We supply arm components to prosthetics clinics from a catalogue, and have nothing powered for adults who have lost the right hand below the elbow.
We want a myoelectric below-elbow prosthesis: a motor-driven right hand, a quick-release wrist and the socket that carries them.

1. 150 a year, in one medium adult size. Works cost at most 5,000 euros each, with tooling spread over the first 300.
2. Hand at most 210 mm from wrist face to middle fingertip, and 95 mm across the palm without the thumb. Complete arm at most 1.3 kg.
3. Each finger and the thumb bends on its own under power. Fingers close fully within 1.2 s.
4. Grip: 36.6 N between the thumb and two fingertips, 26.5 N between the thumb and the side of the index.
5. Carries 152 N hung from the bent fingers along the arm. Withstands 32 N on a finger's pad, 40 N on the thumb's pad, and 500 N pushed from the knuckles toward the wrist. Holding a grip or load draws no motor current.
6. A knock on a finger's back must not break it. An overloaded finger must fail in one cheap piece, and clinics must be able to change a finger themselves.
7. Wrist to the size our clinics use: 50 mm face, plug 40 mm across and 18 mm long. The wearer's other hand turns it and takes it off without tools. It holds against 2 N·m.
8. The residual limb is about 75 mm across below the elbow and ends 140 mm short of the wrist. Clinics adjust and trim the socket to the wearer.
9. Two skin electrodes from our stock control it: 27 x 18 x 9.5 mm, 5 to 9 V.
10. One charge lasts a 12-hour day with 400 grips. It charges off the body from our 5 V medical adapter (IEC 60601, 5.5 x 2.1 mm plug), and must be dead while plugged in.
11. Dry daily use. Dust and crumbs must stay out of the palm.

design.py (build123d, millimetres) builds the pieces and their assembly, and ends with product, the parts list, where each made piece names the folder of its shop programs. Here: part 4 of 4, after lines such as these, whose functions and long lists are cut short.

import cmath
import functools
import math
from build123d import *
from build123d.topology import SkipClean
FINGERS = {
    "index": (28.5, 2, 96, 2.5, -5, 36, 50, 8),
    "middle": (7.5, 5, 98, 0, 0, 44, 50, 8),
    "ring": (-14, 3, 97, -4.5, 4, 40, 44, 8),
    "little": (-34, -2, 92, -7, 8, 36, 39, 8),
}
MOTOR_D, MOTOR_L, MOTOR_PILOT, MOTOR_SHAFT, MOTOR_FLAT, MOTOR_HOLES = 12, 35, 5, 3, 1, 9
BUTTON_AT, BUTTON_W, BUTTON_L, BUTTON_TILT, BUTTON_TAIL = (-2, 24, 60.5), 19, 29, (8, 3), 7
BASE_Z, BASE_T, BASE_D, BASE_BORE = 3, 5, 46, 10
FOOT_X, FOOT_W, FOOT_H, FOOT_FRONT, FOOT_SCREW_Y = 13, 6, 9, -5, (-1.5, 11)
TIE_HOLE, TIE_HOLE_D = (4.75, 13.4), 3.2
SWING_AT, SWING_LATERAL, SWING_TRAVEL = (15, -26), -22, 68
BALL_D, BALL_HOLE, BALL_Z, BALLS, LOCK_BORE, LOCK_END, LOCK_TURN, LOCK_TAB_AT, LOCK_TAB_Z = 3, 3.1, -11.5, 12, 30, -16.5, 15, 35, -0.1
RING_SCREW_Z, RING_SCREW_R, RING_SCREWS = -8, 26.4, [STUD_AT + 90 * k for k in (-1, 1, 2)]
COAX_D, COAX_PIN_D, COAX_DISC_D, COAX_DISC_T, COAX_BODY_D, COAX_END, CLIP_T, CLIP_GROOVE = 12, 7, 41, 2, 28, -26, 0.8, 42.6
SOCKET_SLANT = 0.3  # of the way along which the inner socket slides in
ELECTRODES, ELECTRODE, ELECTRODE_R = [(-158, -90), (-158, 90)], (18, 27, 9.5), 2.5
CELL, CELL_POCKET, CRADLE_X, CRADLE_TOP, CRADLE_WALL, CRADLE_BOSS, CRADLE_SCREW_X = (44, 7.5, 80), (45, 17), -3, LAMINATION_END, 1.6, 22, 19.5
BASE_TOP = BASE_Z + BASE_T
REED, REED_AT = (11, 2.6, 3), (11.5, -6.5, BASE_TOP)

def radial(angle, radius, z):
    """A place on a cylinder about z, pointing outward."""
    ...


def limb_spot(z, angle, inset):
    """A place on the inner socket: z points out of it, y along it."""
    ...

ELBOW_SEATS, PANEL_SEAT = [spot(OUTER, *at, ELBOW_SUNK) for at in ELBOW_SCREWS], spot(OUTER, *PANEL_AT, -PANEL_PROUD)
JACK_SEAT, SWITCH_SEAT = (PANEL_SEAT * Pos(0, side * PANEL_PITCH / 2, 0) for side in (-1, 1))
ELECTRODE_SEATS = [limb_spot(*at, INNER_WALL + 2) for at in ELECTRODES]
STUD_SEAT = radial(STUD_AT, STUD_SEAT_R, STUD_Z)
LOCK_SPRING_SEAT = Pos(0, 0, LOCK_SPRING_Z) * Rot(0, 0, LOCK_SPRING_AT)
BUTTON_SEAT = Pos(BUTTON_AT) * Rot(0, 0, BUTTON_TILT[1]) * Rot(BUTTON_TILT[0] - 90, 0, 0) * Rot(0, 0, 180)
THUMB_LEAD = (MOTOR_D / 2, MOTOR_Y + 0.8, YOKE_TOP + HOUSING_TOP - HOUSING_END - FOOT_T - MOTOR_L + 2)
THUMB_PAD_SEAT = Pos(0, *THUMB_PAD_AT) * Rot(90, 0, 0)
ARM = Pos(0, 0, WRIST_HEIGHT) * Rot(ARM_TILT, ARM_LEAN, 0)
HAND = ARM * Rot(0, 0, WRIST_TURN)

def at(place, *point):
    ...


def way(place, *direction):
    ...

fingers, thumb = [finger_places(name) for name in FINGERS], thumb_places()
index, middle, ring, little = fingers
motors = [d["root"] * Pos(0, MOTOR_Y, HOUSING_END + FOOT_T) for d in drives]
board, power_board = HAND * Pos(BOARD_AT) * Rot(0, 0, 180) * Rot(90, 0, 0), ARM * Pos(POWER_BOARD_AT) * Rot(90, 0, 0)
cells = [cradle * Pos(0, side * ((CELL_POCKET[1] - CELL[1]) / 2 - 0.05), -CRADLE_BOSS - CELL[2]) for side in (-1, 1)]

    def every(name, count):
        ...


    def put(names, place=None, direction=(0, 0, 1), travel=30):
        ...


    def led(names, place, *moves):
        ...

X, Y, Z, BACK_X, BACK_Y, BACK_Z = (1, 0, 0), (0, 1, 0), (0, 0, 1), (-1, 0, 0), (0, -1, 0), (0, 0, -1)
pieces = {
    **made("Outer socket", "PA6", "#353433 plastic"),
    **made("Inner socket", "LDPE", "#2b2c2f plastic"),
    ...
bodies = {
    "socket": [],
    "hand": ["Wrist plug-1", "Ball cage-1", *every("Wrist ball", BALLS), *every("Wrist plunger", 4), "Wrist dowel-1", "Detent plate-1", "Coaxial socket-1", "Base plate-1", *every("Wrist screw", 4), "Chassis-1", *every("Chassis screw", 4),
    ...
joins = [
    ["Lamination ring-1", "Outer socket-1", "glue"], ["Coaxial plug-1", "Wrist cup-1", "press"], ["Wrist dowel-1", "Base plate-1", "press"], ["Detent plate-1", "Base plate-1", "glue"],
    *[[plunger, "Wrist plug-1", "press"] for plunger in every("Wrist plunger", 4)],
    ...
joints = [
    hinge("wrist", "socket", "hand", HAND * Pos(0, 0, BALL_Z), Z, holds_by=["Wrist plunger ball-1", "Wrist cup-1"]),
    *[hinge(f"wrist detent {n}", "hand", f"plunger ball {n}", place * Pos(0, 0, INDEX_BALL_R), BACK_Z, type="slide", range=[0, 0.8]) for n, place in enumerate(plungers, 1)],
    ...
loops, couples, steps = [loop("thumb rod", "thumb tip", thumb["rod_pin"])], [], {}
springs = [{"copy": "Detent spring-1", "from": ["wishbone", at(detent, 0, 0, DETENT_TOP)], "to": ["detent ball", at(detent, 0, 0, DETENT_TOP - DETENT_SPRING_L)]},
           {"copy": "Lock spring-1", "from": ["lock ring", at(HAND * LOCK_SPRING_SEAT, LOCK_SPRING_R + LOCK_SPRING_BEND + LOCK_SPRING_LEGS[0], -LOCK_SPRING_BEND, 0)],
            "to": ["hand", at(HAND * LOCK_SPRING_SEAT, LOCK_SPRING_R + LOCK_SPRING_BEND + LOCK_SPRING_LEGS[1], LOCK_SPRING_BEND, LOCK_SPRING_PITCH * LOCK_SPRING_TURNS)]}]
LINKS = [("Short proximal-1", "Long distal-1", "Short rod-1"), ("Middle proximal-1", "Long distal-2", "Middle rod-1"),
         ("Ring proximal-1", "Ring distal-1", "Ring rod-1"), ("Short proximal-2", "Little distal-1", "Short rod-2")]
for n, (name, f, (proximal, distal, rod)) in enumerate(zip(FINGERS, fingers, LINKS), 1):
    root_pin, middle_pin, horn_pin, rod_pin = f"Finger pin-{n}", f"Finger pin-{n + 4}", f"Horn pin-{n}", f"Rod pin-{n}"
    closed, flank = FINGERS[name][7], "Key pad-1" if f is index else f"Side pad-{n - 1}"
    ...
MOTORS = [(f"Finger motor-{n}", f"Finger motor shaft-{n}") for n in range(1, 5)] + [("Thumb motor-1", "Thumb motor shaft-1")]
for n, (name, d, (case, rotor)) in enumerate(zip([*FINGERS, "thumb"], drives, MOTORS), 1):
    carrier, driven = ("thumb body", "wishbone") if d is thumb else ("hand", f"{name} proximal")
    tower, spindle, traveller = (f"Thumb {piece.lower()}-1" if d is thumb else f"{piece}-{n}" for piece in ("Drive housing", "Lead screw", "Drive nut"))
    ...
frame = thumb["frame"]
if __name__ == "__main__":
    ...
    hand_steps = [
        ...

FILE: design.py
        put("Wrist cup-1", HAND, BACK_Z), *[led(f"Wrist ball-{k + 1}", HAND * radial(360 * k / BALLS, 0, 0), (0, 0, -3.2), (25, 0, 0)) for k in range(BALLS)],
        {"group": "lock ring", "steps": [put("Lock ring-1"), led("Lock spring-1", HAND * LOCK_SPRING_SEAT, (-3, 0, 0), (0, 0, -20))]}, put("@lock ring", HAND, BACK_Z), put("Release tab-1", HAND * radial(LOCK_TAB_AT, 0, 0)),

        put("Spring arbor-1", HAND, BACK_Z), put("Coaxial plug-1", ARM, BACK_Z), put("Retaining ring-1", ARM, BACK_Z),
    ]
    order = [
        put("Outer socket-1"), put("Lamination ring-1", ARM), put("Power switch-1", ARM * SWITCH_SEAT), led("Power switch nut-1", ARM * SWITCH_SEAT, (0, 0, -25), (0, -175, 0)),
        put("Charge socket-1", ARM * JACK_SEAT), led("Charge socket nut-1", ARM * JACK_SEAT, (0, 0, -25), (0, -160, 0)),
        {"group": "battery", "steps": [put("Battery cradle-1"), put("Cell-1", ARM, BACK_Z, 90), put("Cell-2", ARM, BACK_Z, 90), put("Power board-1", power_board),
                                       put(every("Power board screw", 2), power_board)]},
        led("@battery", ARM, (8.4, 0, -120), (25, 0, -125)), put(every("Cradle screw", 2), ARM, Z, 50),
        {"group": "inner socket", "steps": [put("Inner socket-1"), *[led(f"Socket insert-{n}", ARM * seat, (0, 0, -25), (side * 90, 0, 0)) for n, seat, side in zip((1, 2), ELBOW_SEATS, (1, -1))],
                                            *[led(f"Electrode-{n}", ARM, Plane(seat).z_dir * -14, (60, 0, -90)) for n, seat in enumerate(ELECTRODE_SEATS, 1)]]},
        put("@inner socket", ARM, (SOCKET_SLANT, 0, -1), 160), *[put(f"Socket screw-{n}", ARM * seat) for n, seat in enumerate(ELBOW_SEATS, 1)],
        {"group": "hand", "steps": hand_steps}, put("@hand", ARM, Z, 45), *[put(f"Ring screw-{n}", ARM * radial(a, 0, 0)) for n, a in enumerate(RING_SCREWS, 1)],
        put("Stud collar-1", ARM * STUD_SEAT, Z, 10), put("Stud screw-1", ARM * STUD_SEAT),
    ]

    # Rails. PACK: two cells in series, 7.4 V, 5 A peak, through the 5 A fuse. CHARGE: 5 V, 1.5 A from a medical (IEC 60601) adapter to the power board's charger, which balances the cells,
    # reads the thermistor between them and lights the lamps in the switch. GND: hand and electrodes return to the cells through the power board's copper.
    # INTERLOCK: Q1's gate loop, under 0.01 A, through the power switch and the charge socket's break contact; the adapter's plug opens it, and Q1 turns off.
    # VBAT: behind the power board's Q1, which the power switch (also the stop) turns on; through the wrist's four rings it feeds the control board. VEMG: both electrodes, behind a 50 mA fuse. +3V3: U7, 60 mA.
    # Motors 1 to 5 (index to little, thumb; 0.4 A running, 1.9 A at stall): bridges U1 to U5, plugs J1 to J5, which also carry each Hall encoder. No brakes: the screws lock themselves.
    # Each bridge holds its motor to 0.4 A by itself, and allows the final squeeze for 0.35 s only. The controller homes each nut on its housing's stop, and squeezes with two at a time: 2 x 1.9 + 3 x 0.4 = 5 A.
    # Electrodes: ADC inputs, by the wrist leads on J6. Reed switch (thumb opposed): J7. Program button: J8.
    def end(copy, by, place, point, out, row, **more):
        return {"on": copy, "by": by, "at": at(place, *point), "out": way(place, *out), "row": way(place, *row), **more}

    def control(ref):
        return {"board": "Control board-1", "ref": ref}

    def power(ref):
        return {"board": "Power board-1", "ref": ref}

    def lead(name, after, unit, plug, place, route, cores, size, cover=None, **holds):
        """A harness of one run; pin 1 goes to pin 1 and so on. cores: net, colour, amps."""
        via = ["unit", *(at(place, *p) if isinstance(p, tuple) else p for p in route), "plug"]
        return {"name": name, "after": after, "ends": {"unit": unit, "plug": plug}, "holds": holds, "runs": [{"via": via, "cover": cover} if cover else via],
                "wires": [[net, f"unit.{k}", f"plug.{k}", f"{size} {colour}", amps] for k, (net, colour, amps) in enumerate(cores, 1)]}

    def motor_cores(n):
        return [(f"M{n}A", "red", 0.45), (f"M{n}B", "blue", 0.45), ("+3V3", "orange", 0.01), (f"HALL{n}", "yellow", 0.01), ("GND", "black", 0.01)]

    CLASP = {"amps": 2, "mm2": 0.09}  # Pico-Clasp contacts, AWG32 to AWG28
    FINGER_ROUTES = [[28, (24, 15, 70), (16, 18.5, 67)], [21, (7, 17, 71), (5, 19.5, 65)], [25, (-12, 16, 71), (-6, 19, 66)], [37, (-31, 11, 68), (-24, 15, 71), (-16, 18, 67)]]
    CHARGE_ROUTE = [(26, 4, -146), (28, 8, -134), (31, 12, -118), (20, 21, -97), (8, 25, -91), (0, 22, -103), (8, 20, -123), (17, 6, -135), (19, -10, -136)]
    SWITCH_ROUTE = [(26, -4, -132), (31, -11, -119), (18, -25, -100), (4, -29, -108), (-4, -30, -128), (-14, -29, -114), (-15, -27, -88), (-17, -25, -68)]
    taped = [ARM * limb_spot(-139, angle, -1.3) for _, angle in ELECTRODES]
    harnesses = [
        *[lead(f"{name.capitalize()} motor lead", "Board screw-1", end(f"Finger motor-{n}", "lead", motors[n - 1], (0, MOTOR_D / 2, MOTOR_L - 2), Y, X), control(f"J{n}") | CLASP, HAND, route,
               motor_cores(n), "AWG28 PTFE") for n, (name, route) in enumerate(zip(FINGERS, FINGER_ROUTES), 1)],
        lead("Thumb motor lead", "Board screw-1", end("Thumb motor-1", "lead", frame, THUMB_LEAD, (0.8, 0, -1), Y), control("J5") | CLASP, HAND,
             [86, (29, -43, 13), (16, -40, 11), (3, -33, 15), (-7, -19, 18), "foot", 40, (-10, 10, 24), (-3, 4, 28), (5, 3, 27)], motor_cores(5), "AWG28 PTFE",
             foot={"tie": "Chassis-1", "at": at(HAND, 1.5 - FOOT_X, TIE_HOLE[0], BASE_TOP + FOOT_H + 1.2), "along": way(HAND, *BACK_Y)}),
        lead("Wrist leads", "Board screw-1", end("Coaxial socket-1", "lead", HAND, (0, 0, BASE_Z), Z, BACK_X), control("J6") | {"out": way(HAND, *BACK_Y), "fitted_in_place": True}, HAND, [26, (1, -4, 16)],
             [("VBAT", "red", 5), ("GND", "black", 5), ("EMG_OPEN", "white", 0.01), ("EMG_CLOSE", "green", 0.01)], "AWG22 PTFE", "sleeve"),
        lead("Reed lead", "Board screw-1", end("Reed switch-1", "lead", HAND * Pos(REED_AT), (-REED[0] / 2, 0, REED[2] / 2), BACK_X, Y), control("J7"), HAND, [38, (2, -7, 14), (-1, 0, 25)],
             [("REED", "white", 0.01), ("GND", "black", 0.01)], "AWG30 PTFE", "twisted"),
        lead("Button lead", "Board screw-1", end("Program button-1", "lead", HAND * BUTTON_SEAT, (0, -BUTTON_TAIL - 2, -1.9), BACK_Y, X), control("J8"), HAND,
             [66, (4, 21, 46), (13, 20.5, 50), (24, 18, 53), (31, 14, 46)], [("BUTTON", "white", 0.01), ("GND", "black", 0.01)], "AWG32 PTFE"),
        {"name": "Cell leads", "after": "Power board screw-1",
         "ends": {"pads": power("J1") | {"out": way(ARM, *BACK_Y)}, **{f"cell{n}": end(f"Cell-{n}", "lead", place, (-CELL[0] / 2, 0, 4), BACK_X, Z) for n, place in enumerate(cells, 1)}},
         "holds": {"fork": {"at": at(ARM, -20, -21, -126), "along": way(ARM, -1, 1, -0.4)}},
         "runs": [["pads", 28, at(ARM, -11, -24, -121), "fork"], ["fork", 28, at(ARM, -30, -10, -127), "cell1"], ["fork", 40, at(ARM, -34, -5, -127), "cell2"]],
         "wires": [["NTC", "pads.5", "cell2.3", "AWG24 PTFE white", 0.01]] + [[net, f"pads.{k}", pin, f"AWG20 PTFE {colour}", 5] for k, (net, pin, colour) in enumerate(
             [("PACK", "cell1.1", "red"), ("MID", "cell1.2", "black"), ("MID", "cell2.1", "red"), ("GND", "cell2.2", "black")], 1)]},
        # Socket and switch come with their leads, whose housings go on behind the nuts. Both are plugged in with the battery outside the forearm, and fold into the hollow beside it
        {"name": "Charge lead", "after": "Charge socket nut-1",
         "ends": {"plug": power("J2") | {"fitted_in_place": True}, "jack": end("Charge socket-1", "lead", ARM * JACK_SEAT, (0, 0, -13), BACK_Z, X)},
         "runs": [["jack", 220, *(at(ARM, *p) for p in CHARGE_ROUTE), "plug"]],
         "wires": [["CHARGE", "jack.1", "plug.3", "AWG22 PTFE yellow", 1.5], ["GND", "jack.2", "plug.1", "AWG22 PTFE black", 1.5], ["INTERLOCK", "jack.3", "plug.2", "AWG22 PTFE blue", 0.01]]},
        lead("Switch lead", "Power switch nut-1", end("Power switch-1", "lead", ARM * SWITCH_SEAT, (0, 0, -12), BACK_Z, X), power("J4") | {"fitted_in_place": True}, ARM, [200, *SWITCH_ROUTE],
             [("INTERLOCK", "black", 0.01), ("SWITCH", "orange", 0.01), ("GREEN", "green", 0.01), ("RED", "red", 0.01), ("REGN", "white", 0.01)], "AWG28 PTFE"),
        lead("Battery cable", "Power board screw-1", end("Coaxial plug-1", "Micro-Fit 2x2", ARM, (0, -9, COAX_END), BACK_Z, X), power("J3") | {"out": way(ARM, *Z)}, ARM,
             [100, (-12, -19, -48), (-18, -18, -60), (-4, -22, -62)],
             [("GND", "black", 5), ("VEMG", "orange", 0.05), ("VBAT", "red", 5)], "AWG20 PTFE", "twisted"),
        *[lead(f"{use.capitalize()} electrode cable", f"Electrode-{n}", end(f"Electrode-{n}", "lead", ARM * ELECTRODE_SEATS[n - 1], (0, ELECTRODE[1] / 2, ELECTRODE[2] - 2), Y, X),
               end("Coaxial plug-1", "JST PH 3", ARM, (-7 * side, 8, COAX_END), BACK_Z, X, keyed=f"marked {n}"), ARM, [11, "tape", 160, *route],
               [("VEMG", "red", 0.01), (f"EMG_{use.upper()}", "white", 0.01), ("GND", "black", 0.01)], "AWG24 PTFE", "twisted",
               tape={"by": "tape", "on": "Inner socket-1", "at": at(taped[n - 1]), "along": way(taped[n - 1], *Y)})
          for n, use, side, route in ((1, "open", -1, [(8, -29, -121), (24, -18, -106), (26, -3, -94), (20, 16, -80), (6, 22, -65), (16, 14, -48)]), (2, "close", 1, [(5, 25, -120), (-28, 12, -100), (-31, -4, -80), (-28, 10, -60), (-12, 18, -48)]))],
    ]
    product = {
        "name": "Myoelectric below-elbow prosthesis with a five-motor right hand",
        "yearly": 150,
        "pieces": pieces,
        "bodies": bodies,
        "joins": joins,
        "joints": joints,
        "loops": loops,
        "couples": couples,
        "springs": springs,
        "followers": [{"joint": "detent", "between": ["Detent ball-1", "Detent plate-1"], "toward": -1},
                      *[{"joint": f"wrist detent {n}", "between": [copy, "Wrist cup-1"], "toward": -1} for n, copy in enumerate(every("Wrist plunger ball", 4), 1)]],
        "stops": [{"joint": "thumb swing", "at": 0, "between": ["Wishbone-1", "Stop pin-1"]}, {"joint": "thumb swing", "at": SWING_TRAVEL, "between": ["Wishbone-1", "Stop pin-2"]},
                  *[{"joint": "wrist release", "at": end, "between": ["Release tab-1", "Wrist plug-1"]} for end in (0, LOCK_TURN)]],
        "slings": [["Gaiter-1", "hand", "thumb body"]],  # its boot is a rubber bellows that follows the thumb and never stops it
        "bends": [["Gaiter-1", "Wishbone-1"]],
        # Fingers: 1350 rpm through 29:31 and a lead of 0.9 close the 19 mm stroke in 1.0 s. The greased screw passes 42% (friction 0.1), and gears, bearings, guide and pins 85%:
        # The rated torque is that of the 0.39 A which a motor bears for good, a fifth of its stall.
        # A grip is a pulse at peak torque; the screws then lock themselves, and hold it and carried loads without current.
        "drives": [*[{"joint": name, "by": list(pair), "rated": 0.47, "peak": 2.3, "speed": 89} for name, pair in zip(FINGERS, MOTORS)],
                   {"joint": "thumb", "by": list(MOTORS[4]), "rated": 0.63, "peak": 3.1, "speed": 75}],
        # Carried load of 152 N, key grip of 26.5 N, and one finger's half of the 36.6 N tripod grip
        "tools": [{"on": "Knuckle block-1", "at": at(HAND, 0, -30, 90), "payload_kg": 15.5}, {"on": "Thumb pad-1", "at": at(thumb["tip"] * THUMB_PAD_SEAT), "payload_kg": 2.7},
                  {"on": "Finger pad-1", "at": at(index["pad"]), "payload_kg": 1.87}],
        "harnesses": harnesses,
        "order": order,
        "show": [
            {"move": {name: 56 for name in FINGERS}, "seconds": 0.7},
            {"move": {"thumb": 17.6}, "seconds": 0.6},  # key grip
            {"move": {"thumb": 0, **{name: 0 for name in FINGERS}}, "seconds": 0.7},
            {"move": {"middle": 79, "ring": 79, "little": 78}, "seconds": 1},  # pointing
            {"move": {"middle": 0, "thumb swing": SWING_TRAVEL, "wrist": 72}, "seconds": 1.1},
            {"move": {"index": 34.6, "middle": 39.2, "thumb": 12}, "seconds": 0.5},  # tripod grip
            {"move": {"thumb": 0, **{name: 0 for name in FINGERS}}, "seconds": 1},
            {"move": {"thumb swing": 0, "wrist": 0}, "seconds": 0.9},
        ],
        "stands": False,
        "mounted": ["Inner socket-1"],  # worn on the limb
        "carries": [{"on": [proximal for proximal, _, _ in LINKS], "newtons": 152, "way": way(HAND, *Z)}],  # a bag in the hook grip pulls along the arm
        "spec": {"loads": [{"on": "Long distal-2", "newtons": 32, "way": way(HAND, *Y), "at": at(middle["pad"])},
                           {"on": "Thumb tip-1", "newtons": 40, "way": way(thumb["tip"], *Y), "at": at(thumb["tip"] * THUMB_PAD_SEAT)},
                           {"on": "Knuckle block-1", "newtons": 500, "way": way(HAND, *BACK_Z), "at": at(HAND, 0, 5, 92)}],
                 "volts": 7.4, "grams": 1040},
    }
